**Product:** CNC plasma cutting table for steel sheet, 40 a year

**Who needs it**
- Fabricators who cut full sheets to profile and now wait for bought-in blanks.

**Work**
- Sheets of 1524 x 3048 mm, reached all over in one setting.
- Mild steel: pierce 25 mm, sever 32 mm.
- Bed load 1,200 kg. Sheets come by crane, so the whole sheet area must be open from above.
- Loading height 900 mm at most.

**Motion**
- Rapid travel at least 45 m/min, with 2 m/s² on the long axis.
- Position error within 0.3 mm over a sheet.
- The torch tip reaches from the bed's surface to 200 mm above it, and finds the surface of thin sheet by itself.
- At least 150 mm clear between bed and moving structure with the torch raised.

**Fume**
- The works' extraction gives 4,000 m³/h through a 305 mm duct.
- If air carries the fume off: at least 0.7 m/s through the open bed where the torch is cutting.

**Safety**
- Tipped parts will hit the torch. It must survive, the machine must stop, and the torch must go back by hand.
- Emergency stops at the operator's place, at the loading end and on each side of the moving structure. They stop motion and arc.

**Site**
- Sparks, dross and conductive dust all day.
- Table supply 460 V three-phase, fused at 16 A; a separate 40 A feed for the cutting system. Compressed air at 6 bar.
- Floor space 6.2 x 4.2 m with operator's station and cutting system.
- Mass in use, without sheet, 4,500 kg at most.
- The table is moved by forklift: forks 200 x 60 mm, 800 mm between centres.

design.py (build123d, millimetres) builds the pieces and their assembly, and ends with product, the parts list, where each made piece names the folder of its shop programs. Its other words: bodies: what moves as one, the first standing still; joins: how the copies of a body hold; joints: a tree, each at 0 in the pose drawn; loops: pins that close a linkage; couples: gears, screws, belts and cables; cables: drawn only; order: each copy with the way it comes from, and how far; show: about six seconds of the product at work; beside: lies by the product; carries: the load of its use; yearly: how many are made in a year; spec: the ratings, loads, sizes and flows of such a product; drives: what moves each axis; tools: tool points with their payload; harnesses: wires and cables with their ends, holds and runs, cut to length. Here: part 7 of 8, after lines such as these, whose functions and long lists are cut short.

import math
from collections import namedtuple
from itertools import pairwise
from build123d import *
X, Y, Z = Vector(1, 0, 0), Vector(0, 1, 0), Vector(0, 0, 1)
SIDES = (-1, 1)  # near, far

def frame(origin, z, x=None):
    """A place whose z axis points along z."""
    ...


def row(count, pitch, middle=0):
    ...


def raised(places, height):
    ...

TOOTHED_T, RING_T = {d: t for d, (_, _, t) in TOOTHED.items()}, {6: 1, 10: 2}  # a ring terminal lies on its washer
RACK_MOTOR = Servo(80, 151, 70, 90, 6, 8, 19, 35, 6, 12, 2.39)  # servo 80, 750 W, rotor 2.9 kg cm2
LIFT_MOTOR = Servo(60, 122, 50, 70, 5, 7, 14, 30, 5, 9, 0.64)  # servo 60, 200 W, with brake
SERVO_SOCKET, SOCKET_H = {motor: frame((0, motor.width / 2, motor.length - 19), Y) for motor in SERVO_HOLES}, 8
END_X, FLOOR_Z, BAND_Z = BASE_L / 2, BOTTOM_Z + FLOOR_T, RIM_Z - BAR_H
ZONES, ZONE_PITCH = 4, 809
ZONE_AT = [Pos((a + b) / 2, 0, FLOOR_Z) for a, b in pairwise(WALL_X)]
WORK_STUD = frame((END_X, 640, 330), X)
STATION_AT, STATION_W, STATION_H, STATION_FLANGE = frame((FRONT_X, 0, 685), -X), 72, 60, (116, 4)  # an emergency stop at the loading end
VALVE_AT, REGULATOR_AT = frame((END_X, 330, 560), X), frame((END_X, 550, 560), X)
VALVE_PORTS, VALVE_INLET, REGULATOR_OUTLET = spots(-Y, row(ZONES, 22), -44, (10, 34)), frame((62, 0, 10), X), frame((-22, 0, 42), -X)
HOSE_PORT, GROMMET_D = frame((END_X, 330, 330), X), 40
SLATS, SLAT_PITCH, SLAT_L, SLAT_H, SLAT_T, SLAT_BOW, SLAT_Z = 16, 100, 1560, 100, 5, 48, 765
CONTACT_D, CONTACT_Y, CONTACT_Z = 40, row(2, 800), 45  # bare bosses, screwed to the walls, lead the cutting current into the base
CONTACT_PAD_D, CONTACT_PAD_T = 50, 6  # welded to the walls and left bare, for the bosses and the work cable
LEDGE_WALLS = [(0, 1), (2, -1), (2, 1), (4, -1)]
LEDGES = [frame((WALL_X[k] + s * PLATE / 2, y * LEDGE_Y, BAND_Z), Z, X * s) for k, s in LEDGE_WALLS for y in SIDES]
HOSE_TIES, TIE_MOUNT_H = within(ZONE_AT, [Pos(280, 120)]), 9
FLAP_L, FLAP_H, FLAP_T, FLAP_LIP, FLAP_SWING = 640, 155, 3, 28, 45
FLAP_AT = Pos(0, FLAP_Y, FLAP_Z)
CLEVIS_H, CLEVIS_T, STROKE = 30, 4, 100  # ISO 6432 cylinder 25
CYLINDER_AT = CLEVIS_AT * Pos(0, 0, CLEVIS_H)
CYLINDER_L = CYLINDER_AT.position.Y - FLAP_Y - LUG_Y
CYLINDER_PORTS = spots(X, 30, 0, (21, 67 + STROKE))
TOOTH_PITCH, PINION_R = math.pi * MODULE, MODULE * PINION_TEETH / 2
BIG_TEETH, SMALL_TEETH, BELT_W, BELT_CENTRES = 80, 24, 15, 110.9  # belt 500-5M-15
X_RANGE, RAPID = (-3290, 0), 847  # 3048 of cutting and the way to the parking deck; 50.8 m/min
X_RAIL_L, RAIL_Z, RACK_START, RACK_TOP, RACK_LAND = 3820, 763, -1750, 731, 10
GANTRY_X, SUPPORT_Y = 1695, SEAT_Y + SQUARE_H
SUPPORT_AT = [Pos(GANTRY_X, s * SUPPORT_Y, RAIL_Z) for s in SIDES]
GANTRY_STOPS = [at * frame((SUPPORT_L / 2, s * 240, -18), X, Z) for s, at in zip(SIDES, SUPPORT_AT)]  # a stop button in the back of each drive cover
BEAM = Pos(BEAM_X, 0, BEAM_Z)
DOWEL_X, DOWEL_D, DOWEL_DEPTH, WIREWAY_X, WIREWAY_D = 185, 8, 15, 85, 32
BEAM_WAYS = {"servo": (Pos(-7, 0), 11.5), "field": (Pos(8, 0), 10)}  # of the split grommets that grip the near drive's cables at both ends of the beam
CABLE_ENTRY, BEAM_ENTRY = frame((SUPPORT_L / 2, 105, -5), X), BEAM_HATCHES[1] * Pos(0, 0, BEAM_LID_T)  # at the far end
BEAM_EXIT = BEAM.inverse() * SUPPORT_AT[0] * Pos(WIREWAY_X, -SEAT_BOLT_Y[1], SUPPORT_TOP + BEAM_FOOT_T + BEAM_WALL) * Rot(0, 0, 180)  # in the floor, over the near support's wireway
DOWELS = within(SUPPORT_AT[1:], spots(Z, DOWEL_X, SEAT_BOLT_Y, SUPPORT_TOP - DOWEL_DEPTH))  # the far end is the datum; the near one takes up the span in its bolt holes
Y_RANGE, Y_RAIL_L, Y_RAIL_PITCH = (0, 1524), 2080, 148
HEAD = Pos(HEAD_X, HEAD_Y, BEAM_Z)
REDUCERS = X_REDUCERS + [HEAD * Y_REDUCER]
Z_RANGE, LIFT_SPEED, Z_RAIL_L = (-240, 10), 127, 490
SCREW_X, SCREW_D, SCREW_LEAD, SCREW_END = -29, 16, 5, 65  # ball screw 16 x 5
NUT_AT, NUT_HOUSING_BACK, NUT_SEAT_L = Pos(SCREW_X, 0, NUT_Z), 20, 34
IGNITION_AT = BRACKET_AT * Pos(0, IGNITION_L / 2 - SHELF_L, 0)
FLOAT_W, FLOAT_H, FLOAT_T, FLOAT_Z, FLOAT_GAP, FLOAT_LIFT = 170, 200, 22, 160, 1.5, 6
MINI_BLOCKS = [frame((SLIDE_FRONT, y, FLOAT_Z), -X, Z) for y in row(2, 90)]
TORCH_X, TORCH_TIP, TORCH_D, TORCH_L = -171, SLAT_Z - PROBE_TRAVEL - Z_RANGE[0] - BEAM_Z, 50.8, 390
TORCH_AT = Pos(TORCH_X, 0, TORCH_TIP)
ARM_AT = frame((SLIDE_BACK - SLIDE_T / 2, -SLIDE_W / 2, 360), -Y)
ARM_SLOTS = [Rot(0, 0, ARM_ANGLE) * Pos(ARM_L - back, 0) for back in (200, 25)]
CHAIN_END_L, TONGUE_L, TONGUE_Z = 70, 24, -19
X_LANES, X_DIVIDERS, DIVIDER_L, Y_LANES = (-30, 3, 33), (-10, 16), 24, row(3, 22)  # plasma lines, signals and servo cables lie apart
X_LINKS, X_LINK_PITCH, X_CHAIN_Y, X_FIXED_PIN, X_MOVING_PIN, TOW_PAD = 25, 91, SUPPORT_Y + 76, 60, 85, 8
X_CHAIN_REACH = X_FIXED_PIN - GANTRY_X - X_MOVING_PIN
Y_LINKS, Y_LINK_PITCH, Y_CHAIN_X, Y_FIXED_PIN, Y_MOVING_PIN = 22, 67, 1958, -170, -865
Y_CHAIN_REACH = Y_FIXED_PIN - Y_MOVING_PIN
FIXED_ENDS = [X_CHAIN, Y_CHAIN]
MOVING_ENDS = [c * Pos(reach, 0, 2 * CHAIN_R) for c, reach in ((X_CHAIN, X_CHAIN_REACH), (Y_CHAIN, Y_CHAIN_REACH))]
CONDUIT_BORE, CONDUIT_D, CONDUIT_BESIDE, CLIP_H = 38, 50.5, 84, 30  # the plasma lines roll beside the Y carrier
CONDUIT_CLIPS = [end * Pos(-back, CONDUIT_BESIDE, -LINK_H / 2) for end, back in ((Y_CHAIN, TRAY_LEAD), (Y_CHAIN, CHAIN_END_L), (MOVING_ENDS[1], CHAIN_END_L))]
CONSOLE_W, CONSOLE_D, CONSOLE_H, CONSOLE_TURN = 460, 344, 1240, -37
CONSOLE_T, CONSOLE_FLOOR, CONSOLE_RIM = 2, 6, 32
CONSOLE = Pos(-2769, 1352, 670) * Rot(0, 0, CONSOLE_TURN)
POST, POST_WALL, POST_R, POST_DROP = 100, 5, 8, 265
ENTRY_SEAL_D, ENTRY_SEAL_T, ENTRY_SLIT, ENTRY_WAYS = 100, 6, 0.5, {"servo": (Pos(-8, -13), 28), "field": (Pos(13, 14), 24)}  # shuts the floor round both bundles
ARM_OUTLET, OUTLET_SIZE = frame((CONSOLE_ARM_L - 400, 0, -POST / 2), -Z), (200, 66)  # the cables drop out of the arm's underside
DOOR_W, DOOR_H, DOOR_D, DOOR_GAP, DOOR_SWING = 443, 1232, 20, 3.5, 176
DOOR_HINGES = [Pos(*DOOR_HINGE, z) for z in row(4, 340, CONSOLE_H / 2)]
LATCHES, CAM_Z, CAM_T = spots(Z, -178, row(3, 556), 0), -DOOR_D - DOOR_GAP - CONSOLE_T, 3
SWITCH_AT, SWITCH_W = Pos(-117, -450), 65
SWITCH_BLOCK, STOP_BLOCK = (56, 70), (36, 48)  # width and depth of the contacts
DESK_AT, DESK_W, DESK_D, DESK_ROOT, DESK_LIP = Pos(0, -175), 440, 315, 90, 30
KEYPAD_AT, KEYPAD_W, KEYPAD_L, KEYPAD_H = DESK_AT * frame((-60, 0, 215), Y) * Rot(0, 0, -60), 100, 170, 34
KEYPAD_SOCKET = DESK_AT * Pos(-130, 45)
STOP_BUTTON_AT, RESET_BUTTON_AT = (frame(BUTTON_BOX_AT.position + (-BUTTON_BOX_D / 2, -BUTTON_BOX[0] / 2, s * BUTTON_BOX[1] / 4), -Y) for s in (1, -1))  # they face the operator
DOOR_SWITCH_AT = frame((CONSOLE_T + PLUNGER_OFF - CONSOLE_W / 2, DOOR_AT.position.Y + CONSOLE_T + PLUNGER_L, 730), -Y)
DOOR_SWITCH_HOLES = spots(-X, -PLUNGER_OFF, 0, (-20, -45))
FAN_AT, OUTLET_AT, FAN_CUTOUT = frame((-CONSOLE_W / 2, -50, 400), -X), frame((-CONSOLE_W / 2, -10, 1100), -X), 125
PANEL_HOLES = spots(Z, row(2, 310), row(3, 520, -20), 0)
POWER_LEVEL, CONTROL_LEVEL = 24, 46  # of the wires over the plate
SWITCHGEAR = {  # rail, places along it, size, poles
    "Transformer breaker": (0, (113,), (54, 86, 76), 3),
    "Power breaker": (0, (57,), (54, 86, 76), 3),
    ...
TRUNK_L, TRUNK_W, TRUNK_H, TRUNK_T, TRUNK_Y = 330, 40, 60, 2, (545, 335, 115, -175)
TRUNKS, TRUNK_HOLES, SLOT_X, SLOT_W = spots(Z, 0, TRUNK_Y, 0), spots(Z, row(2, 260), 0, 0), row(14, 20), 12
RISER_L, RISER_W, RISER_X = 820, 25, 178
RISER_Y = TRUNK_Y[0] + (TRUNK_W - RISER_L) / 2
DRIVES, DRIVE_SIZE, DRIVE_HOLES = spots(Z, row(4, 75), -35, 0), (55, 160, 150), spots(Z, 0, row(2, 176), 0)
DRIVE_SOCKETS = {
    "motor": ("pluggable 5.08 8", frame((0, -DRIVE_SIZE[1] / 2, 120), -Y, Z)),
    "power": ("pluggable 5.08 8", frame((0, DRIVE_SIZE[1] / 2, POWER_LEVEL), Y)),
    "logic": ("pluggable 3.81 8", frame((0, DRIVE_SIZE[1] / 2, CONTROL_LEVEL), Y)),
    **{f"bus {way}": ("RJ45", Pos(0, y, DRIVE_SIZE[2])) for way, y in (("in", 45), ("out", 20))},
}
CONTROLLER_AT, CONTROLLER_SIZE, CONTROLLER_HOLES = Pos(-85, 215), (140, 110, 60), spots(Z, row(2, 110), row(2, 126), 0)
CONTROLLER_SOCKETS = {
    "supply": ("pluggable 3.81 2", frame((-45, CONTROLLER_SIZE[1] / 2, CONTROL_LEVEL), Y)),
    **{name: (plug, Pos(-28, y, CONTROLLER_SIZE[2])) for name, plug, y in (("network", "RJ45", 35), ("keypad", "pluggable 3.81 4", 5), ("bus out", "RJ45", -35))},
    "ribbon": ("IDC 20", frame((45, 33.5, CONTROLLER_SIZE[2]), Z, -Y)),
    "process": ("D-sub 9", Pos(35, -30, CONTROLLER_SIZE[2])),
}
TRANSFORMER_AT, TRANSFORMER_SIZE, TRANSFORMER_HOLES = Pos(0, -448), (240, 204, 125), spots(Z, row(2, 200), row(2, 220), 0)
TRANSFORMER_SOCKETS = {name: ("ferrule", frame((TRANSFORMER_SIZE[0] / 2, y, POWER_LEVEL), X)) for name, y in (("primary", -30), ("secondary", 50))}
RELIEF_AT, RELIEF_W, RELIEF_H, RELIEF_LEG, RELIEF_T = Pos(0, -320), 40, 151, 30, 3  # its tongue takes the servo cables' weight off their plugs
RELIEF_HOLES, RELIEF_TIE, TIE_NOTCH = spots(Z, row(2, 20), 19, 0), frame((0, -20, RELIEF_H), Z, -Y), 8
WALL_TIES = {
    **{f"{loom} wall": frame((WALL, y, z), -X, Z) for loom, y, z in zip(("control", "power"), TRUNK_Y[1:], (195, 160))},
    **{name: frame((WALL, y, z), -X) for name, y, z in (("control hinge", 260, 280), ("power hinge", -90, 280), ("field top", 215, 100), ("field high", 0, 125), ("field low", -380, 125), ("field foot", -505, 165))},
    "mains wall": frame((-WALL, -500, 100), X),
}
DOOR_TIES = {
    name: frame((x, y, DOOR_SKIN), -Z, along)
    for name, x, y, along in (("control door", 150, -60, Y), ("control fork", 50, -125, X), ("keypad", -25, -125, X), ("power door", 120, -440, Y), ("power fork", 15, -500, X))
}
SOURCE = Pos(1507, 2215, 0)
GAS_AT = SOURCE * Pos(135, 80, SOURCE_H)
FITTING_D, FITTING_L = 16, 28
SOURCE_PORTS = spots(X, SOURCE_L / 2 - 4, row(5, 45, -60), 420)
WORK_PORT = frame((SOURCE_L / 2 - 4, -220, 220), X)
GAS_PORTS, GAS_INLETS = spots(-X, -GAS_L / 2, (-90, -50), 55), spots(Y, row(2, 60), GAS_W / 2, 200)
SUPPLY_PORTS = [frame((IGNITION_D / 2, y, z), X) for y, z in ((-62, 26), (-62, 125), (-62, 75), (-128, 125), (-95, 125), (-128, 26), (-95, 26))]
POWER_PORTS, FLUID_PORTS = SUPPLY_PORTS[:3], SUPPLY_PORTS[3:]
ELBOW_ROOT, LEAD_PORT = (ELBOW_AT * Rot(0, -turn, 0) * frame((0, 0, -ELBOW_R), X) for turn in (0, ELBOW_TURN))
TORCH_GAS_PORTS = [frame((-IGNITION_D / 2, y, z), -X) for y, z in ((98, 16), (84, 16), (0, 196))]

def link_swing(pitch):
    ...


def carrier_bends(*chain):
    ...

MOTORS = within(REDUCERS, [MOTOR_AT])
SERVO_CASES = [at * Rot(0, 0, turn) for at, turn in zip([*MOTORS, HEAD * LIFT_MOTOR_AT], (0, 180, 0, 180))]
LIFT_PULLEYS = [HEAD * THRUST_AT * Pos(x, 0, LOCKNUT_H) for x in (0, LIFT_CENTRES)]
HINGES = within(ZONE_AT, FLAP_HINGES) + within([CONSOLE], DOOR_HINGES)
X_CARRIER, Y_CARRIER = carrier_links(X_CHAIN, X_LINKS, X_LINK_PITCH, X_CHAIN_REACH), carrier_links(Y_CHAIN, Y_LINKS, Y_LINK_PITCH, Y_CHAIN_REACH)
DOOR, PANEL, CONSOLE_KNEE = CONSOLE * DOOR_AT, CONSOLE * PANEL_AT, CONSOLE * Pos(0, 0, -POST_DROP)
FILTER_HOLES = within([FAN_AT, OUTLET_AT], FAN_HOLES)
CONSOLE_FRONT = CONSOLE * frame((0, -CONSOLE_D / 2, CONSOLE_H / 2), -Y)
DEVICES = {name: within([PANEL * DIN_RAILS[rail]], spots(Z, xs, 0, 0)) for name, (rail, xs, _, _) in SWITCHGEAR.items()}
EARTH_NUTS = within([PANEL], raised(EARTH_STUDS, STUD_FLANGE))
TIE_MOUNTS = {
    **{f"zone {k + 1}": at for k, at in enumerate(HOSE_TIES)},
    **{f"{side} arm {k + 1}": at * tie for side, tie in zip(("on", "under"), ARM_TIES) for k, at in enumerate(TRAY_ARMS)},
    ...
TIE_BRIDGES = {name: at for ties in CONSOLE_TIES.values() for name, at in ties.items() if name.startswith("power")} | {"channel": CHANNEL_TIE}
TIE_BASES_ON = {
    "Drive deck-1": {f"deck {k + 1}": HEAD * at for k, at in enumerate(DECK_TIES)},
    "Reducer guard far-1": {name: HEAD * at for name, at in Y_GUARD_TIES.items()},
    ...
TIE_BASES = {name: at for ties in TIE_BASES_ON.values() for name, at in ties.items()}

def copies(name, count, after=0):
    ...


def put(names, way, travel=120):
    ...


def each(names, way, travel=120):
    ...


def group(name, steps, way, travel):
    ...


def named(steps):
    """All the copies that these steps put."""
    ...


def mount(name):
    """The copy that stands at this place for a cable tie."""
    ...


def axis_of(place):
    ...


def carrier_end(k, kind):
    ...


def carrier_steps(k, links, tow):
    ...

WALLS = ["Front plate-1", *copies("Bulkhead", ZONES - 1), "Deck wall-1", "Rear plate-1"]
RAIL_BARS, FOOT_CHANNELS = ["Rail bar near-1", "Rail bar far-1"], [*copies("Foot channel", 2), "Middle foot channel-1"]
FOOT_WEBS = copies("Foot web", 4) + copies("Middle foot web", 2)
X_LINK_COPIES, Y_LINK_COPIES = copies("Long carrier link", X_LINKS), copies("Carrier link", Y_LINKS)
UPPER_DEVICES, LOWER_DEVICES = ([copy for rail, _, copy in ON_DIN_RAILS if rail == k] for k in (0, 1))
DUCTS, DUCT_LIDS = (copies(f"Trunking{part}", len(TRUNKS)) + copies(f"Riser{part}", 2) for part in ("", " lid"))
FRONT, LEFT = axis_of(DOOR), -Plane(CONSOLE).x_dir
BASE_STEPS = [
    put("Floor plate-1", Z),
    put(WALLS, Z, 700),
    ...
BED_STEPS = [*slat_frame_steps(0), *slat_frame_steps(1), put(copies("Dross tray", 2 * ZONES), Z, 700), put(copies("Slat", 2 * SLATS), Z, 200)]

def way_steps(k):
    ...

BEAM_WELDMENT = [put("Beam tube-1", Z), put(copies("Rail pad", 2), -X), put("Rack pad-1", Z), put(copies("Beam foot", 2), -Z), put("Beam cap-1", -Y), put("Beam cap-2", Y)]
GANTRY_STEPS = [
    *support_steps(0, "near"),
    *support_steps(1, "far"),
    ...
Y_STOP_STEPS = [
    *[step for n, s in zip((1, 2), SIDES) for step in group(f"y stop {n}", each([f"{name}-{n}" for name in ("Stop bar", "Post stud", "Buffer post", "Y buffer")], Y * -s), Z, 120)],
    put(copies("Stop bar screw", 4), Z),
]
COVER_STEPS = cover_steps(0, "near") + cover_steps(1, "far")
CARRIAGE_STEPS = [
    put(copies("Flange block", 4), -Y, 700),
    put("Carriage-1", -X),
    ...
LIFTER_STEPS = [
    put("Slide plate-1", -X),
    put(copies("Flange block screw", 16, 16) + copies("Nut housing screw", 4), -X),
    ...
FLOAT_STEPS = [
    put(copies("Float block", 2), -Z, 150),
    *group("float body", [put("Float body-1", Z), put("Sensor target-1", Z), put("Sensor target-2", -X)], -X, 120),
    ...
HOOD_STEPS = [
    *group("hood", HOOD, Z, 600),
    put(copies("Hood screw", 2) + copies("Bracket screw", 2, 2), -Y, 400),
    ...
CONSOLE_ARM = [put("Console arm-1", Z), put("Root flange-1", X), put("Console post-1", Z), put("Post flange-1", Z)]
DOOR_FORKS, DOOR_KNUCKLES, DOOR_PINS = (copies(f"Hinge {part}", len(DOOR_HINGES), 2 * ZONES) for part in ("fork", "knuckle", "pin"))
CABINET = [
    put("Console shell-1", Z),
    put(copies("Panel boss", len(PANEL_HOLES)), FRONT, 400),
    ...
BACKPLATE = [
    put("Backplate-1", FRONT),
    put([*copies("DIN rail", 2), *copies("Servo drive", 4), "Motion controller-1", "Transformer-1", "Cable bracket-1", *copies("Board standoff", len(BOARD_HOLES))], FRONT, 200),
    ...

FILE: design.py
CONSOLE_STEPS = [
    *group("console arm", CONSOLE_ARM, -X, 120),
    put(copies("Root screw", 4), -X),
    put("Outlet grommet-1", -Z, 40),
    *group("cabinet", [CABINET[0], put(copies("Wall nut", len(FILTER_HOLES)), -LEFT, 20), *CABINET[1:], put(DOOR_FORKS, FRONT)], Z, 120),
    put("Cable gland-1", -Z),
    put([*copies("Console screw", 4), "Gland nut-1", "Entry seal-1"], Z),
    *group("backplate", BACKPLATE, FRONT, 400),
    put(copies("Backplate screw", len(PANEL_HOLES)), FRONT, 400),
    *[put([f"{name} button collar-1", f"{name} button head-1"], FRONT) for name in ("Stop", "Reset")],
    *each(["Earth washer-6", "Earth nut-1"], LEFT, 20),
    *[put(mount(name), axis_of(PANEL * at), 20) for name, at in WALL_TIES.items() if name in TIE_BASES],
    {"put": ["Stop button contacts-1", "Reset button contacts-1"], "path": [FRONT * -20, LEFT * -120]},
    *each([["Filter fan-1", "Fan impeller-1"], "Outlet filter-1"], LEFT),
    put(["Door switch-1", "Door switch plunger-1"], -LEFT, 60),
    put(copies("Wall screw", len(FILTER_HOLES + DOOR_SWITCH_HOLES)), LEFT),
    {"put": ["Riser lid-1"], "path": [FRONT * 70, LEFT * -23, FRONT * 330]},
    put([lid for lid in DUCT_LIDS if lid != "Riser lid-1"], FRONT, 400),
]
DOOR_FITTINGS = [
    put("Console door-1", FRONT),
    put(DOOR_KNUCKLES, -LEFT),
    put([*copies("Door lip", 2), *copies("Tie bridge", 2, 2), "Earth stud-2"], -FRONT),
    put(["Panel computer-1", "Touch screen-1"], FRONT),
    put(["Blanking plate-1", "Console shelf-1", "Keypad socket-1"], FRONT),
    put(copies("Shelf screw", 4), FRONT, 60),
    *[put([f"Latch housing-{n}", f"Latch spindle-{n}"], FRONT) for n in (1, 2, 3)],
    put(["Main switch plate-1", "Main switch knob-1"], FRONT),
    put([*copies("Shelf nut", 4), *copies("Latch nut", 3), "Socket nut-1", "Main switch contacts-1", "Earth washer-7"], -FRONT),
    put([*copies("Latch cam", 3), "Earth nut-2", *[mount(name) for name in DOOR_TIES if name in TIE_BASES]], -FRONT),
    put(copies("Door screw", 11), -FRONT),
]
DOOR_STEPS = [
    put("Door gasket-1", FRONT),
    {"group": "door", "steps": DOOR_FITTINGS},
    # The cams hook behind the frame, then the hinge side swings in.
    {"put": ["@door"], "turn": {"at": (CONSOLE_FRONT * Pos(CONSOLE_RIM - CONSOLE_W / 2, 0, -CONSOLE_T)).position, "axis": -Z, "angle": 1.8}, "path": [LEFT * -14, FRONT * 200]},
    {"put": DOOR_PINS, "path": [Z * 80, LEFT * -80]},
    put("Keypad-1", Z),
]
ORDER = [
    *BASE_STEPS, *way_steps(0), *way_steps(1), put("Limit target-1", Y), *GANTRY_STEPS, *CARRIAGE_STEPS, *Y_STOP_STEPS, *LIFTER_STEPS, *FLOAT_STEPS,
    *carrier_steps(0, X_LINK_COPIES, -Z), *carrier_steps(1, Y_LINK_COPIES, Z), *CONSOLE_STEPS, *DOOR_STEPS,
    *HOOD_STEPS, *COVER_STEPS, *BED_STEPS, put("Plasma source-1", Y), put(["Cathode shroud-2", "Pilot shroud-2"], X), put("Gas console-1", Z),
]

# ================================================================ What moves as one, and what is joined
DRIVE_NAMES = ["x near", "x far", "y"]
CARRIERS = [
    ("x", "frame", "gantry", X_LINK_COPIES, X_CARRIER, X_LINK_PITCH, X_CHAIN_REACH),
    ("y", "gantry", "carriage", Y_LINK_COPIES, Y_CARRIER, Y_LINK_PITCH, Y_CHAIN_REACH),
]
ROTORS = {
    **{f"{d} pinion": [f"{p}-{k + 1}" for p in ("Pinion shaft", "Bearing spacer", "Pulley key", "Large pulley", "End washer", "End screw")] + copies("Pinion bearing inner", 2, 2 * k) for k, d in enumerate(DRIVE_NAMES)},
    **{f"{d} motor": [f"{p}-{k + 1}" for p in ("Servo shaft", "Small pulley", "Hub set screw")] for k, d in enumerate(DRIVE_NAMES)},
    "z screw": ["Ball screw-1", *copies("Screw bearing inner", 2), "Bearing locknut-1", "Screw pulley-1", "Pulley set screw-1"],
    "z motor": ["Lifter servo shaft-1", "Lifter motor pulley-1", "Pulley set screw-2"],
}
LIFTER = named(LIFTER_STEPS) + copies("Flange block", 4, 4) + ["Ball nut-1", "Nut housing-1"] + copies("Ball nut screw", 6)


def carried(steps):
    """The copies of these steps that don't turn, ride on the lifter or are pushed."""
    return [n for n in named(steps) if n not in LIFTER and not n.startswith("Stop button head") and not any(n in rotor for rotor in ROTORS.values())]


BODIES = {
    "frame": ["Floor plate-1"],
    "gantry": carried(GANTRY_STEPS + Y_STOP_STEPS + COVER_STEPS) + [carrier_end(0, "moving"), carrier_end(1, "fixed")] + copies("Carrier screw", 8, 4),
    "carriage": carried(CARRIAGE_STEPS + HOOD_STEPS) + [carrier_end(1, "moving")] + copies("Carrier screw", 4, 12),
    "lifter": LIFTER,
    "float": named(FLOAT_STEPS),
    **ROTORS,
    **{f"damper {k + 1}": [f"Damper flap-{k + 1}", f"Flap lug-{k + 1}", *copies("Hinge knuckle", 2, 2 * k)] for k in range(ZONES)},
    **{f"cylinder {k + 1}": [f"Cylinder barrel-{k + 1}"] for k in range(ZONES)},
    **{f"rod {k + 1}": [f"Cylinder rod-{k + 1}", f"Fork pin-{k + 1}", f"Pin clip-{2 * k + 2}"] for k in range(ZONES)},
    "door": [n for n in named(DOOR_FITTINGS) if not n.startswith(("Latch spindle", "Latch cam", "Main switch knob", "Door screw"))] + copies("Door screw", 8) + ["Keypad-1"],
    **{f"latch {n}": [f"Latch spindle-{n}", f"Latch cam-{n}", f"Door screw-{8 + n}"] for n in (1, 2, 3)},
    "main switch": ["Main switch knob-1"],
    "stop button": ["Stop button head-1"],
    "near stop button": ["Stop button head-2"],
    "far stop button": ["Stop button head-3"],
    "front stop button": ["Stop station head-1"],
    "reset button": ["Reset button head-1"],
    "door switch": ["Door switch plunger-1"],
    "fan": ["Fan impeller-1"],
    **{f"{axis} link {k + 1}": [link] for axis, _, _, links, *_ in CARRIERS for k, link in enumerate(links)},
}


def joined(how, firsts, seconds):
    return [[a, b, how] for a in firsts for b in seconds]


def paired(how, firsts, seconds):
    return [[a, b, how] for a, b in zip(firsts, seconds)]


JOINS = [
    # MIG fillet welds throughout
    *joined("weld", WALLS, ["Floor plate-1", *copies("Side plate", 2), *RAIL_BARS]),
    *joined("weld", copies("Side plate", 2) + copies("Fork pocket", 2) + FOOT_CHANNELS, ["Floor plate-1"]),
    *paired("weld", copies("Side plate", 2), RAIL_BARS),
    *paired("weld", copies("Rim bar", 2), ["Front plate-1", "Rear plate-1"]),
    *joined("weld", copies("Rim bar", 2), RAIL_BARS),
    *joined("weld", ["Parking deck-1"], ["Deck wall-1", "Rim bar-2", *RAIL_BARS]),
    *paired("weld", copies("Ledge", len(LEDGES)), [WALLS[k] for k, _ in LEDGE_WALLS for _ in SIDES]),
    *[j for k in range(ZONES) for j in paired("weld", copies("Duct saddle", 2, 2 * k), WALLS[k : k + 2])],
    *paired("weld", copies("Foot boss", 6) + FOOT_WEBS, [name for name in FOOT_CHANNELS for _ in SIDES] * 2),
    [mount("channel"), FOOT_CHANNELS[1], "weld"],
    *joined("weld", copies("Tray arm", 3), ["Side plate-2", "X tray-1"]),
    ["Exhaust spigot-1", "Rear plate-1", "weld"],
    *paired("weld", copies("Contact pad", 5), [WALLS[k] for k in (0, 0, ZONES, ZONES, -1)]),
    *[j for k in (0, 2) for j in joined("weld", copies("Inner comb", 2, k) + copies("Outer comb", 2, k), copies("Frame end", 2, k))],
    *paired("weld", copies("Contact boss", 4), [f"Frame end-{n}" for n in (1, 4) for _ in CONTACT_Y]),
    *paired("weld", copies("Flap lug", ZONES), copies("Damper flap", ZONES)),
    *[j for k in range(ZONES) for j in joined("weld", copies("Duct eave", 2, 2 * k), [f"Duct-{k + 1}"])],
    *[j for k in range(ZONES) for j in joined("weld", copies("Hinge fork", 2, 2 * k), [f"Duct-{k + 1}"]) + joined("weld", copies("Hinge knuckle", 2, 2 * k), [f"Damper flap-{k + 1}"])],
    *joined("weld", named(BEAM_WELDMENT[1:]), ["Beam tube-1"]),
    *joined("weld", ["Hood apron-1", "Hood back-1"], ["Hood-1", "Hood side-1"]),
    ["Hood side-1", "Hood-1", "weld"],
    *joined("weld", copies("Bracket cheek", 2), ["Ignition bracket-1"]),
    *paired("weld", ["Root flange-1", "Console arm-1", "Console post-1"], ["Console arm-1", "Console post-1", "Post flange-1"]),
    *joined("weld", named(CABINET[1:]), ["Console shell-1"]),
    *joined("weld", ["Console floor-1", "Console roof-1", *DOOR_FORKS], ["Console frame-1"]),
    *joined("weld", [*DOOR_KNUCKLES, *copies("Door lip", 2), *copies("Tie bridge", 2, 2), "Earth stud-2"], ["Console door-1"]),
    # What lifts out for cleaning
    *joined("rests", copies("Dross tray", 2 * ZONES), ["Floor plate-1"]),
    *paired("rests", [end for end in copies("Frame end", 4) for _ in SIDES], copies("Ledge", len(LEDGES))),
    *[j for k in (0, 1) for j in joined("rests", copies("Slat", SLATS, k * SLATS), copies("Inner comb", 2, 2 * k) + copies("Outer comb", 2, 2 * k))],
    ["Keypad-1", "Console shelf-1", "rests"],
    ["Gas console-1", "Plasma source-1", "rests"],
    # Fits, clips and bonds
    *[j for k in range(3) for j in joined("press", copies("Pinion bearing outer", 2, 2 * k), [f"Reducer housing-{k + 1}"]) + joined("press", copies("Pinion bearing inner", 2, 2 * k), [f"Pinion shaft-{k + 1}"])],
    *[j for axis in "XYZ" for j in paired("clamp", copies(f"{axis} rail strip", 2), copies(f"{axis} rail", 2))],
    *joined("glue", copies("Magnet", 4) + copies("Sensor target", 2), ["Float body-1"]),
    *joined("press", copies("Locating ball", 3), ["Float body-1"]),
    *joined("magnet", copies("Magnet", 4), ["Breakaway plate-1"]),
    *[j for k, tray in enumerate(("X tray-1", "Y tray-1")) for j in joined("press", copies("Carrier nut", 4, 4 * k), [tray])],
    *joined("press", copies("Wall nut", len(FILTER_HOLES)), ["Console shell-1"]),
    ["Torch clamp-1", "Torch sleeve-1", "clamp"],
    ["Coolant tube-1", "Torch body-1", "press"],
    *paired("press", copies("Hinge pin", len(HINGES)), copies("Hinge fork", len(HINGES))),
    ["Z buffer ring-1", "Top plate-1", "glue"],
    *joined("press", copies("Beam dowel", len(DOWELS)), ["End support far-1"]),
    *paired("press", ["Beam grommet-1", "Entry grommet-1"], ["Beam tube-1", "Entry plate-1"]),
    ["Touch screen-1", "Panel computer-1", "glue"],
    ["Door gasket-1", "Console frame-1", "glue"],
    ["Hatch gasket-1", "Rear plate-1", "glue"],
    ["Entry seal-1", "Console floor-1", "glue"],
    *joined("clamp", UPPER_DEVICES, ["DIN rail-1"]),
    *joined("clamp", LOWER_DEVICES, ["DIN rail-2"]),
    *paired("clamp", DUCT_LIDS, DUCTS),
    *[[mount(name), copy, "glue"] for copy, ties in TIE_BASES_ON.items() for name in ties],
]


# ================================================================ Axes
def joint(name, kind, on, place, axis, span=None, moves=None, **more):
    return {"name": name, "type": kind, "on": on, "moves": moves or name, "at": place.position, "axis": axis} | ({"range": span} if span else {}) | more


BELT_RATIO, EFFICIENCY = BIG_TEETH / SMALL_TEETH, 0.94
RACK_FORCE = round(RACK_MOTOR.torque * BELT_RATIO * EFFICIENCY * 1000 / PINION_R)  # of one servo
RACK_PEAK = round(2.4 * RACK_FORCE)  # the current limit of its drive, which spares the belt
LIFT_FORCE = round(LIFT_MOTOR.torque * 2 * math.pi * 0.9 * EFFICIENCY * 1000 / SCREW_LEAD)
OVER_THE_SLATS = {"x axis": -600}  # the control keeps the torch up over the parking deck
UNLATCHED = {f"latch {n}": 90 for n in (1, 2, 3)}

JOINTS = [
    joint("x axis", "slide", "frame", Pos(GANTRY_X, 0, RAIL_Z), X, X_RANGE, "gantry"),
    joint("y axis", "slide", "gantry", HEAD, Y, Y_RANGE, "carriage"),
    joint("z axis", "slide", "carriage", HEAD * NUT_AT, Z, Z_RANGE, "lifter", after=OVER_THE_SLATS),
    joint("float", "slide", "lifter", HEAD * MINI_BLOCKS[0], Z, (0, FLOAT_LIFT), holds_by="load"),  # the plate lifts the torch when it is probed
    *[joint(f"{d} {rotor}", "hinge", on, at, axis_of(at)) for rotor, places in (("pinion", REDUCERS), ("motor", MOTORS)) for d, on, at in zip(DRIVE_NAMES, ("gantry", "gantry", "carriage"), places)],
    *[joint(name, "hinge", "carriage", at, Z) for name, at in zip(("z screw", "z motor"), LIFT_PULLEYS)],
    *[joint(f"damper {k + 1}", "hinge", "frame", at * FLAP_AT, -X, (0, FLAP_SWING)) for k, at in enumerate(ZONE_AT)],
    *[joint(f"cylinder {k + 1}", "hinge", "frame", at * CYLINDER_AT, X) for k, at in enumerate(ZONE_AT)],
    *[joint(f"rod {k + 1}", "slide", f"cylinder {k + 1}", at * CYLINDER_AT, -Y, (0, STROKE)) for k, at in enumerate(ZONE_AT)],
    joint("door", "hinge", "frame", CONSOLE * DOOR_HINGES[0], Z, (0, DOOR_SWING), after=UNLATCHED),
    *[joint(f"latch {k + 1}", "hinge", "door", DOOR * at, FRONT, (0, 90)) for k, at in enumerate(LATCHES)],
    joint("main switch", "hinge", "door", DOOR * SWITCH_AT, FRONT, (0, 90)),
    joint("stop button", "slide", "frame", CONSOLE * STOP_BUTTON_AT, -FRONT, (0, 4)),
    *[joint(f"{hand} stop button", "slide", "gantry", at, -X, (0, 4)) for hand, at in zip(("near", "far"), GANTRY_STOPS)],
    joint("front stop button", "slide", "frame", STATION_AT * Pos(0, 0, STATION_H), X, (0, 4)),
    joint("reset button", "slide", "frame", CONSOLE * RESET_BUTTON_AT, -FRONT, (0, 3)),
    joint("door switch", "slide", "frame", CONSOLE * DOOR_SWITCH_AT, FRONT, (-2, 5), after=UNLATCHED | {"door": 30}),
    joint("fan", "hinge", "frame", CONSOLE * FAN_AT, LEFT),
    *[
        joint(f"{axis} link {k + 1}", "hinge", f"{axis} link {k}" if k else on, at, -Plane(at).y_dir, (-bend - 0.01, link_swing(pitch) - bend), limp=True)
        for axis, on, _, links, places, pitch, reach in CARRIERS
        for k, (at, bend) in enumerate(zip(places, carrier_bends(len(links), pitch, reach)))
    ],
]
LOOPS = [
    *[{"between": [f"rod {k + 1}", f"damper {k + 1}"], "at": (at * CYLINDER_AT * Pos(0, 0, CYLINDER_L)).position, "axis": X} for k, at in enumerate(ZONE_AT)],
    *[{"between": [f"{axis} link {len(links)}", towed_by], "at": end.position, "axis": Plane(end).y_dir} for (axis, _, towed_by, links, *_), end in zip(CARRIERS, MOVING_ENDS)],
]
COUPLES = [
    *[
        {"follows": f"{d} pinion", "drive": f"{d[0]} axis", "ratio": sense * math.degrees(1 / PINION_R), "between": [f"Pinion shaft-{k + 1}", rack]}
        for k, (d, sense, rack) in enumerate(zip(DRIVE_NAMES, (1, -1, 1), ("X rack-1", "X rack-2", "Y rack-1")))
    ],
    *[{"follows": f"{d} motor", "drive": f"{d} pinion", "between": [f"Small pulley-{k + 1}", f"Large pulley-{k + 1}"], "belt": f"Reducer belt-{k + 1}"} for k, d in enumerate(DRIVE_NAMES)],
    {"follows": "z screw", "drive": "z axis", "ratio": -360 / SCREW_LEAD, "between": ["Ball screw-1", "Ball nut-1"], "unit": True},
    {"follows": "z motor", "drive": "z screw", "between": ["Lifter motor pulley-1", "Screw pulley-1"], "belt": "Lifter belt-1"},
]
AXIS_DRIVES = [
    # The far end has a second servo, geared to this one in the control; the rating is that of both.
    {"joint": "x axis", "by": ["Servo case-1", "Servo shaft-1"], "rated": 2 * RACK_FORCE, "peak": 2 * RACK_PEAK, "speed": RAPID, "brake": False},
    {"joint": "y axis", "by": ["Servo case-3", "Servo shaft-3"], "rated": RACK_FORCE, "peak": RACK_PEAK, "speed": RAPID, "brake": False},
    {"joint": "z axis", "by": ["Lifter servo case-1", "Lifter servo shaft-1"], "rated": LIFT_FORCE, "peak": 3 * LIFT_FORCE, "speed": LIFT_SPEED, "brake": True},
    *[{"joint": f"damper {n}", "by": [f"Cylinder barrel-{n}", f"Cylinder rod-{n}"], "rated": 28, "peak": 34, "speed": 90, "brake": False} for n in range(1, ZONES + 1)],
    {"joint": "fan", "by": ["Filter fan-1", "Fan impeller-1"], "rated": 0.01, "peak": 0.02, "speed": 16200, "brake": False},  # 2700 rpm
]


# ================================================================ Cables and hoses
# Table: 460 V three-phase, 3.2 A, by main switch, its own breaker and the transformer to 230 V, 6 A, and by the contactor to four servo drives.
# The three cores that stay live ahead of the main switch are orange, and tied to welded bridges where they cross the hinge.
# Servos: X near, X far and Y, 750 W, 4.5 A; Z, 200 W, 1.5 A, brake 24 V, 0.3 A; one hybrid cable each, through the carriers,
# whose data pair is twisted under a screen of its own.
# Control: 24 V, 10 A, by a fuse each to computer, controller, drives' logic, interface board, fan and safety relay.
# Stop: any of four buttons (console, loading end, both gantry ends) or the door switch, each on both channels, drops the safety relay. At once it
# cuts the board's arc start relay, and the controller brakes the axes; 0.3 s later it cuts the drives' two torque-off inputs, which sets
# the Z brake, the contactor's coil, and the source relay, which switches the source off by its remote loop, in a cable of its own.
# It resets only through the mirror contacts of the contactor and the source relay.
# Process: an RS-422 line gives the source and the gas console current, gases and flows, and reads their faults.
# Field: the board feeds six sensors (0.5 A fuse) and four valves (0.75 A fuse), starts the source and reads the arc back.
# Earth: from the earth blocks to transformer, each drive, supply, shell, door, base, gantry, carriage and ignition console.
# Plasma source: 460 V three-phase, 31 A, fed apart; 130 A by the plasma supply and the torch lead, back by slats, contact bosses, base and work cable.
# Air: 6 bar by filter regulator and valve island to the four damper cylinders.
def end(on, by, place, stand_off=0, **more):
    return {"on": on, "by": by, "at": raised([place], stand_off)[0].position, "out": axis_of(place)} | more


def plugged(on, origin, socket, **more):
    plug, place = socket
    return end(on, plug, origin * place, row=Plane(origin * place).x_dir, **more)


def drive_plug(k, name, **more):
    return plugged(f"Servo drive-{k + 1}", PANEL * DRIVES[k], DRIVE_SOCKETS[name], keyed="label", **more)


def controller_plug(name, **more):
    return plugged("Motion controller-1", PANEL * CONTROLLER_AT, CONTROLLER_SOCKETS[name], **more)


def board_plug(name, **more):
    return {"board": "Interface board-1", "ref": f"J{list(BOARD_PLUGS).index(name) + 1}"} | more


def clamps(copy, side, level):
    """A row of terminals in the upper or the lower face of a device on a DIN rail."""
    name, n = copy.split("-")
    _, _, (width, height, _), poles = SWITCHGEAR[name]
    return end(copy, "ferrule", DEVICES[name][int(n) - 1] * frame((0, side * height / 2, level), Y * side), row=-LEFT, pitch=width / poles)


def lug(on, place, out, d=6):
    """A ring terminal on the toothed washer that lies at this place."""
    return end(on, f"ring M{d}", place, TOOTHED_T[d], out=out, row=axis_of(place))


def hold(place, **by):
    return {"at": place.position, "along": Plane(place).x_dir} | by


def tied(bundle, *names):
    """Holds for a bundle of this diameter, on the tie mounts of these names."""
    return {name: hold((TIE_MOUNTS | TIE_BASES | TIE_BRIDGES)[name] * Pos(0, 0, TIE_MOUNT_H + bundle / 2), tie=mount(name)) for name in names}


def sealed(bundle):
    return hold(CONSOLE * ENTRY_WAYS[bundle][0] * frame((0, 0, CONSOLE_FLOOR + ENTRY_SEAL_T / 2), X, Z), by="Entry seal-1")


def beam_grips(bundle):
    return {f"beam {name}": hold(BEAM * at * BEAM_WAYS[bundle][0] * frame((0, 0, -2), X, Z), by=copy) for name, at, copy in (("entry", BEAM_ENTRY, "Entry grommet-1"), ("exit", BEAM_EXIT, "Beam grommet-1"))}


def breakout(at, along):
    return {"at": at, "along": Vector(along).normalized()}


def covered(cover, *via, **more):
    return {"via": list(via), "cover": cover} | more


def line(kind, d, start, to, **more):
    return {"kind": kind, "d": d, "from": start, "to": to} | more


def points(origin, *places):
    return [(origin * Pos(at)).position for at in places]


def carrier_ties(k, lane, bundle):
    on_tongue = Pos(-CHAIN_END_L - TONGUE_L / 2, lane, TONGUE_Z + bundle / 2)
    return {f"{'xy'[k]} {kind}": hold(ends[k] * on_tongue, tie=carrier_end(k, kind)) for kind, ends in (("fixed", FIXED_ENDS), ("moving", MOVING_ENDS))}


def carrier_run(k, lane):
    axis, _, _, links, places, pitch, _ = CARRIERS[k]
    way = [(at * Pos(0, lane)).position for at in places[:: round(200 / pitch)]]
    return covered("sleeve", f"{axis} fixed", len(links) * pitch + 2 * CHAIN_END_L + TONGUE_L, *way, f"{axis} moving", chain=True)


SERVOS = {
    "x near": ("Servo case-1", RACK_MOTOR, Y),
    "x far": ("Servo case-2", RACK_MOTOR, -Y),
    "y": ("Servo case-3", RACK_MOTOR, Vector(-0.6, 0, -0.8)),
    "z": ("Lifter servo case-1", LIFT_MOTOR, X),
}
SERVO_BUNDLE, SERVO_CORES = 28, ["U", "V", "W", "PE", "DATA+", "DATA-", "BRAKE+", "BRAKE-"]
CORE_COLOURS = ["black", "grey", "brown", "green-yellow", "blue", "white", "red", "orange"]

SERVO_CABLES = {
    "name": "Servo cables",
    "after": "Stop button contacts-1",
    "ends": {
        **{f"{d} drive": drive_plug(k, "motor", fitted_in_place=True) for k, d in enumerate(SERVOS)},  # screw plugs: the cables are drawn in from their motors
        **{f"{d} motor": end(case, "M17 8", at * SERVO_SOCKET[motor], SOCKET_H, exit=way, keyed="label") for (d, (case, motor, way)), at in zip(SERVOS.items(), SERVO_CASES)},
    },
    "holds": {
        "cabinet": hold(PANEL * RELIEF_AT * RELIEF_TIE * Pos(0, 0, SERVO_BUNDLE / 2), tie="Cable bracket-1"),
        "seal": sealed("servo"),
        **tied(SERVO_BUNDLE, "on arm 1", "on arm 2", "on arm 3"),
        **beam_grips("servo"),
        **tied(23, "servo tray"),
        **carrier_ties(0, X_LANES[2], 27),
        **carrier_ties(1, Y_LANES[1], 23),
    },
    "runs": [
        *[[f"{d} drive", length, "cabinet"] for d, length in zip(SERVOS, (270, 235, 235, 270))],
        covered("sleeve", "cabinet", 279, "seal", 1525, *points(CONSOLE, (-18, -15, -170), (15, -15, -POST_DROP), (110, -15, -POST_DROP - 12), (480, -15, -POST_DROP)), *points(CONSOLE_KNEE * ARM_OUTLET, (0, 13, 0), (120, 10, 50)), [-2020, 852, 290], "on arm 1"),
        covered("sleeve", "on arm 1", 953, "on arm 2", 953, "on arm 3", 510, [300, 840, 312], [375, 905, 310], [300, 962, 312], "x fixed"),
        carrier_run(0, X_LANES[2]),
        ["x moving", 565, [1985, 975, 665], *points(SUPPORT_AT[1], CABLE_ENTRY.position, (115, 145, -5)), "x far motor"],
        ["x moving", 690, [1955, 950, 680], [1935, 1085, 960], "beam entry"],
        covered("sleeve", "beam entry", 2256, *points(BEAM, (5, 1085, -7), (-30, 950, -5), (3, 0, 3), (40, -860, 12), (44, -995, -22)), "beam exit"),  # drawn through with no slack to press on the tube
        ["beam exit", 350, *points(SUPPORT_AT[0], (WIREWAY_X + 2, -109, 40)), "x near motor"],
        covered("sleeve", "x moving", 705, [1990, 945, 700], [1975, 1130, 940], "servo tray", 1120, "y fixed"),
        carrier_run(1, Y_LANES[1]),
        ["y moving", 405, *points(HEAD, (259, 82, 226), (165, 86, 315)), "y motor"],
        ["y moving", 390, *points(HEAD, (259, 95, 208), (170, 98, 245)), "z motor"],
    ],
    "cables": [
        line("8x0.75 screened hybrid servo chain cable, data cores screened apart", 11, f"{d} drive", f"{d} motor", cores=[[f"{d} {net}", str(pin + 1), str(pin + 1), colour, 4.5 if pin < 3 else 0.3] for pin, (net, colour) in enumerate(zip(SERVO_CORES[: 8 if d == "z" else 6], CORE_COLOURS))])
        for d in SERVOS
    ],
}
AIR_LINES = [(f"{k + 1} {side}", k, at * CYLINDER_AT * port) for k, at in enumerate(ZONE_AT) for side, port in zip(("open", "shut"), CYLINDER_PORTS)]
DAMPER_HOSES = {
    "name": "Damper hoses",
    "after": "Tie mount-1",
    "ends": {
        **{f"valve {name}": end("Valve island-1", "fitting", VALVE_AT * port) for (name, _, _), port in zip(AIR_LINES, VALVE_PORTS)},
        **{f"damper {name}": end(f"Cylinder barrel-{k + 1}", "fitting", port) for name, k, port in AIR_LINES},
    },
    "holds": {
        "island": breakout(*points(HOSE_PORT, (0, 65, 50)), -Z),
        **{name: at for k in range(ZONES) for name, at in tied(13 + 3 * k, f"zone {k + 1}").items()},
    },
    "runs": [
        *[[f"valve {name}", length, "island"] for (name, _, _), length in zip(AIR_LINES, (136, 129, 134, 125, 134, 125, 136, 129))],
        covered("sleeve", "island", 880, *points(HOSE_PORT, (0, 0, -6), (0, 0, -60)), [1450, 130, FLOOR_Z + 15], "zone 4"),
        *[covered("sleeve", f"zone {k + 1}", ZONE_PITCH + 1, f"zone {k}") for k in range(1, ZONES)],
        *[[f"zone {k + 1}", length, f"damper {name}"] for (name, k, _), length in zip(AIR_LINES, (360, 400) * ZONES)],
    ],
    "cables": [line("black spark-proof PU hose 6x4", 6, f"valve {name}", f"damper {name}") for name, _, _ in AIR_LINES],
}
AIR_FEED = {
    "name": "Air feed",
    "ends": {"regulator": end("Filter regulator-1", "fitting", REGULATOR_AT * REGULATOR_OUTLET), "island": end("Valve island-1", "fitting", VALVE_AT * VALVE_INLET)},
    "runs": [["regulator", 145, "island"]],
    "cables": [line("blue PU hose 8x6", 8, "regulator", "island")],
}
PLASMA_LINES = {  # how each ends, and its free length at the source and at the head
    "cathode": ("screw", 370, 245),
    "pilot": ("screw", 390, 245),
    "ignition": ("M12 power", 400, 200),
    "coolant feed": ("fitting", 460, 290),
    "coolant return": ("fitting", 495, 265),
    "plasma gas": ("fitting", 1825, 290),
    "shield gas": ("fitting", 1935, 270),
}
OUTLETS = [
    *[("Plasma source-1", SOURCE * port, []) for port in SOURCE_PORTS],
    *[("Gas console-1", GAS_AT * port, points(GAS_AT, (-320 - 30 * k, -170, 50), (-190, -255 - 40 * k, 20), (360, -255 - 40 * k, 25), (560, -220, -270))) for k, port in enumerate(GAS_PORTS)],
]
INLETS = ["Ignition console-1"] * len(POWER_PORTS) + copies("Hose nipple", len(FLUID_PORTS))
PLASMA_SUPPLY = {
    "name": "Plasma supply",
    "ends": {
        **{f"{name} out": end(on, by, port, FITTING_L) for (name, (by, _, _)), (on, port, _) in zip(PLASMA_LINES.items(), OUTLETS)},
        **{f"{name} in": end(on, by, HEAD * IGNITION_AT * port, FITTING_L) for (name, (by, _, _)), on, port in zip(PLASMA_LINES.items(), INLETS, SUPPLY_PORTS)},
    },
    "holds": {
        "source": breakout((2300, 1950, 200), (0, -1, -0.8)),
        **carrier_ties(0, X_LANES[0], 34),
        **{name: hold(at * Pos(0, 0, CLIP_H), by=f"Conduit clip-{k + 1}") for k, (name, at) in enumerate(zip(("tray", "y fixed", "y moving"), CONDUIT_CLIPS))},
        "head": breakout((2080, -1000, 1510), (0.1, -1, -0.3)),
    },
    "runs": [
        *[[f"{name} out", length, *way, "source"] for (name, (_, length, _)), (_, _, way) in zip(PLASMA_LINES.items(), OUTLETS)],
        covered("sleeve", "source", 2700, [2200, 1600, 25], [1700, 1300, 20], [900, 1030, 30], "x fixed"),
        carrier_run(0, X_LANES[0]),
        covered("sleeve", "x moving", 730, [2000, 1060, 690], [2025, 1150, 880], [2040, 1150, 1020], "tray"),
        covered(f"conduit {CONDUIT_BORE}", "tray", 1131, "y fixed"),
        covered(f"conduit {CONDUIT_BORE}", "y fixed", Y_LINKS * Y_LINK_PITCH + 2 * CHAIN_END_L, "y moving", chain=True),
        covered("grey braid", "y moving", 720, [2042, -630, 1455], [2055, -770, 1570], "head"),
        *[["head", length, f"{name} in"] for name, (_, _, length) in PLASMA_LINES.items()],
    ],
    "wires": [["ARC-", "cathode out.1", "cathode in.1", "70 mm2 flex black", 130], ["PILOT", "pilot out.1", "pilot in.1", "6 mm2 flex white", 5]],
    "cables": [
        line("4x0.75 screened chain cable", 7.5, "ignition out", "ignition in", amps=1),
        *[line("grey PU hose 12x8", 12, f"{name} out", f"{name} in") for name in ("coolant feed", "coolant return")],
        *[line(f"{colour} gas hose 10x6", 10, f"{name} out", f"{name} in") for name, colour in (("plasma gas", "grey"), ("shield gas", "red"))],
    ],
}
TORCH_GASES = {"plasma": "blue", "shield": "blue", "vent": "white"}
TORCH_LEAD = {
    "name": "Torch lead",
    "ends": {
        "torch": end("Torch sleeve-1", "lead", HEAD * TORCH_AT, TORCH_L),
        "console": end("Ignition console-1", "lead", HEAD * IGNITION_AT * LEAD_PORT),
        **{gas: end("Ignition console-1", "fitting", HEAD * IGNITION_AT * port, FITTING_L / 4) for gas, port in zip(TORCH_GASES, TORCH_GAS_PORTS)},
    },
    "holds": {
        "neck": breakout((1440, -805, 1620), (-0.25, -0.35, 1)),
        **{name: hold(HEAD * ARM_AT * at * Pos(0, -12, -34) * Rot(0, 0, turn), tie="Lead arm-1") for name, at, turn in zip(("strap", "tip"), ARM_SLOTS, (0, -30))},
        "crown": breakout((1298, -897, 2072), (1, -0.05, 0.5)),
    },
    "runs": [
        covered("sleeve", "torch", 240, "neck"),
        covered("conduit 50", "neck", 240, "strap", 177, "tip", 146, "crown", 965, [1505, -925, 2035], [1819, -985, 1873], [1985, -1020, 1650], "console"),
        *[["crown", 850, [1425, y, 1960], [1457, y, 1745], [1504, y, 1572], gas] for gas, y in (("plasma", -950), ("shield", -964))],
        ["crown", 650, [1484, -1000, 1963], [1580, -1030, 1807], "vent"],
    ],
    "wires": [["ARC-", "console.1", "torch.1", "70 mm2 flex black", 130], ["PILOT", "console.2", "torch.2", "6 mm2 flex black", 5], ["OHMIC", "console.3", "torch.3", "0.75 mm2 flex orange", 0.1]],
    "cables": [
        *[line(f"black coolant {way} hose 14x9", 14, "console", "torch") for way in ("feed", "return")],
        *[line(f"{colour} PU hose 6x4", 6, gas, "torch") for gas, colour in TORCH_GASES.items()],
    ],
}
WORK_CABLE = {
    "name": "Work cable",
    "ends": {"source": end("Plasma source-1", "screw", SOURCE * WORK_PORT, FITTING_L), "table": end("Work stud-1", "ring M10", WORK_STUD, CONTACT_PAD_T, out=-Z, row=X)},
    "runs": [["source", 1795, [2180, 1900, 60], [2050, 1600, 10], [2000, 850, 10], "table"]],
    "wires": [["ARC+", "source.1", "table.1", "70 mm2 flex black", 130]],
}
KEYPAD_CORD = {
    "name": "Keypad cord",
    "ends": {"keypad": end("Keypad-1", "lead", DOOR * KEYPAD_AT * frame((0, KEYPAD_L / 2, KEYPAD_H / 2), Y)), "door": end("Keypad socket-1", "M12 4", DOOR * KEYPAD_SOCKET, 5)},
    "runs": [["keypad", 445, *points(DOOR * DESK_AT, (100, 8, 90), (40, 8, 40), (-70, 20, 95)), "door"]],
    "cables": [line("4x0.25 screened cable", 5, "keypad", "door", amps=0.1)],
}


def down_riser(side, level, y):
    return [(side * RISER_X, trunk - 35, level) for trunk in TRUNK_Y if trunk <= y]


def along_trunk(side, level, x, y):
    """From a place in a trunking to the foot of the riser on that side, in the backplate's coordinates."""
    return [*[(side * s, y, level) for s in (*row(5, 60), 160) if s > side * x + 15], (side * (RISER_X - 4), y - 8, level), *down_riser(side, level, y)]


def through_slot(side, level, entry, up):
    """The same from a wire entry, by the nearest slot of the trunking above or below it."""
    trunk = min((y for y in TRUNK_Y if (y - entry.Y) * up > 0), key=lambda y: abs(y - entry.Y))
    x = min(SLOT_X, key=lambda slot_x: abs(slot_x - entry.X))
    aside = [(x, trunk - up * TRUNK_W / 2, round(entry.Z))] * (abs(x - entry.X) > 1)
    return [*aside, (x + side, trunk - up * 3, level), *along_trunk(side, level, x, trunk)]


def duct_at(point):
    x, y, z = (PANEL.inverse() * Pos(point)).position
    if z > TRUNK_H:
        return None
    if abs(abs(x) - RISER_X) < RISER_W / 2 and abs(y - RISER_Y) < RISER_L / 2:
        return f"Riser-{1 + (x > 0)}"
    return next((f"Trunking-{k + 1}" for k, trunk in enumerate(TRUNK_Y) if abs(y - trunk) < TRUNK_W / 2 and abs(x) < TRUNK_L / 2), None)


def loom(side, level, ends, others, ways, root):
    """The breakouts and runs of wires in the ducts. The ends go in by the slots, the others by their ways; all meet on the way to the root."""
    local = lambda name: (PANEL.inverse() * Pos((ends | others)[name]["at"])).position
    onward = dict(pairwise([down_riser(side, level, TRUNK_Y[-1])[0], *root]))
    for way in ways + [[name, *through_slot(side, level, local(name), round(e["out"].Z))] for name, e in ends.items()]:
        onward |= dict(pairwise(way))
    forks = {p: f"fork {k + 1}" for k, p in enumerate(p for p in onward if list(onward.values()).count(p) > 1)}
    names = {p: p for p in [*onward, root[-1]] if isinstance(p, str)} | forks
    where = lambda p: (ends | others)[p]["at"] if isinstance(p, str) else points(PANEL, p)[0]
    runs = []
    for way in ([p, onward[p]] for p in names if p in onward):
        while way[-1] not in names:
            way.append(onward[way[-1]])
        legs = [((where(b) - where(a)).length, duct_at((where(a) + where(b)) / 2)) for a, b in pairwise(way)]
        length = sum(leg for leg, _ in legs)
        inside = {"in": duct for _, duct in legs if duct and sum(leg for leg, other in legs if other == duct) > 0.65 * length}
        runs.append({"via": [names[way[0]], round(length) - PLUG_L.get(ends.get(way[0], {}).get("by", "").split(" ")[0], 0), *map(where, way[1:-1]), names[way[-1]]], "dressed": True} | inside)
    return {name: breakout(where(p), -LEFT if p[1] in TRUNK_Y else Z) for p, name in forks.items()}, runs


def wired(nets, start, to, size, amps, first=1, onto=1):
    """Wires between two rows of pins."""
    return [[net, f"{start}.{first + k}", f"{to}.{onto + k}", f"{size} mm2 flex {WIRE_COLOURS.get(net, 'black' if 'L' in net[:2] else 'blue')}", amps] for k, net in enumerate(nets)]


def phases(stage):
    return [f"{stage}L{n}" for n in (1, 2, 3)]


def cores(nets, colours, amps, pins=None):
    return [[net, str(k + 1), str(pins[k] if pins else k + 1), colour, amps] for k, (net, colour) in enumerate(zip(nets, colours))]


TOP, BOTTOM, DC, PE, TORQUE_OFF = 1, -1, ["+24V", "0V"], ["PE"], ["STO1", "STO2"]
STOP_NETS = ["DOOR1", "NEAR1", "FAR1", "S12", "DOOR2", "NEAR2", "FAR2", "S22"]  # the poles of the stop terminal
PLUG_L = {"ferrule": 7, "pluggable": 14}  # what an end takes of its run
WIRE_COLOURS = {"PE": "green-yellow", "0V": "white"} | dict.fromkeys(phases(""), "600 V orange")
MAINS_COLOURS, SIGNAL_COLOURS = ["brown", "black", "grey", "green-yellow"], ["white", "brown", "green", "yellow", "grey", "pink", "blue"]
SENSOR_NETS, VALVE_NETS = ["X_NEAR", "X_FAR", "Y_HOME", "Z_HOME", "FLOAT", "CRASH"], [f"VALVE{k + 1}" for k in range(ZONES)]
BOARD_PLUGS = {  # the nets of their pins
    "supply": [*DC, "ENABLE"],
    **{net: ["+24V_SENSE", "0V", net] for net in SENSOR_NETS},
    "valves": ["+24V_VALVE", *VALVE_NETS],
    "source": ["START_A", "START_B", "+24V_SENSE", "ARC_OK", "CONTACT", "ARC_V+", "ARC_V-"],
    "ribbon": ["COM", "COM", *(f"{net}_IN" for net in (*SENSOR_NETS, "ARC_OK", "CONTACT", "ENABLE")), "COM", "+24V_SENSE", *(f"{net}_OUT" for net in (*VALVE_NETS, "START")), "HEIGHT+", "HEIGHT-"],
}

POWER_ENDS = {
    **{f"{name} {face}": clamps(copy, side, POWER_LEVEL) for name, copy in (("main breaker", "Transformer breaker-1"), ("drive breaker", "Power breaker-1"), ("control breaker", "Control breaker-1"), ("contactor", "Contactor-1")) for face, side in (("line", TOP), ("load", BOTTOM))},
    **{name: clamps(copy, TOP, POWER_LEVEL) for name, copy in (("mains", "Terminal-1"), ("minus", "Distribution block-1"), ("drive earths", "Earth terminal-1"), ("earth", "Earth terminal-2"))},
    "supply": clamps("Power supply-1", BOTTOM, CONTROL_LEVEL),
    **{f"drive {k + 1}": drive_plug(k, "power") for k in range(len(DRIVES))},
}
WINDINGS = {name: plugged("Transformer-1", PANEL * TRANSFORMER_AT, socket, pitch=10) for name, socket in TRANSFORMER_SOCKETS.items()}
POWER_TIES = tied(12, "power wall", "power hinge", "power door", "power fork")
POWER_FORKS, POWER_RUNS = loom(
    1, POWER_LEVEL, POWER_ENDS, WINDINGS | POWER_TIES,
    [["power wall", (212, TRUNK_Y[2], 50), (195, TRUNK_Y[2], POWER_LEVEL), *down_riser(1, POWER_LEVEL, TRUNK_Y[2])], ["secondary", (165, -390, POWER_LEVEL), (RISER_X, -340, POWER_LEVEL)]],
    [(RISER_X, -340, POWER_LEVEL), (RISER_X, -440, POWER_LEVEL), (160, -476, POWER_LEVEL), "primary"],
)
POWER_WIRING = {
    "name": "Power wiring",
    "after": "Stop button contacts-1",
    "ends": {
        **POWER_ENDS,
        **WINDINGS,
        **{f"switch {face}": end("Main switch contacts-1", "ferrule", DOOR * SWITCH_AT * frame((SWITCH_BLOCK[0] / 2, 0, z), X), row=Z, pitch=14) for face, z in (("line", -30), ("load", -58))},
        **{name: lug(f"Earth stud-{k + 1}", at, out) for k, (name, at, out) in enumerate(zip(("shell", "door"), EARTH_NUTS, (FRONT, -LEFT)))},
    },
    "holds": POWER_FORKS | POWER_TIES,
    "runs": [
        *POWER_RUNS,
        covered("spiral", "power wall", 290, *points(PANEL, (213, 80, 255)), "power hinge", 440, *points(PANEL, (130, -265, 275)), "power door", 140, "power fork"),
        ["power hinge", 105, "shell"],
        *[["power fork", length, name] for name, length in (("switch line", 135), ("switch load", 148), ("door", 110))],
    ],
    "wires": [
        *wired(phases(""), "mains", "switch line", 2.5, 3.2),
        *wired(phases(1), "switch load", "main breaker line", 2.5, 3.2),
        *wired(phases(2), "main breaker load", "primary", 1.5, 3.2),
        *wired(phases(3), "secondary", "drive breaker line", 2.5, 6),
        *wired(phases(4), "drive breaker load", "contactor line", 1.5, 6),
        *wired(phases(5), "contactor load", "drive 1", 1.5, 6),
        *[wire for k in range(1, len(DRIVES)) for wire in wired(phases(5), f"drive {k}", f"drive {k + 1}", 1.5, 4, first=5)],
        *wired(phases(3)[:2], "secondary", "control breaker line", 2.5, 1.2, first=4),
        *wired(phases(6)[:2], "control breaker load", "supply", 1.5, 1.2),
        *[["PE", f"earth.{k + 1}", pin, "2.5 mm2 flex green-yellow"] for k, pin in enumerate(("mains.4", "primary.4", "secondary.6", "drive earths.8", "supply.3", "minus.1", "shell.1", "door.1"))],
        *[wire for n in range(1, len(DRIVES) + 1) for wire in wired(PE, "drive earths", f"drive {n}", 1.5, 0, n, 4)],
    ],
}
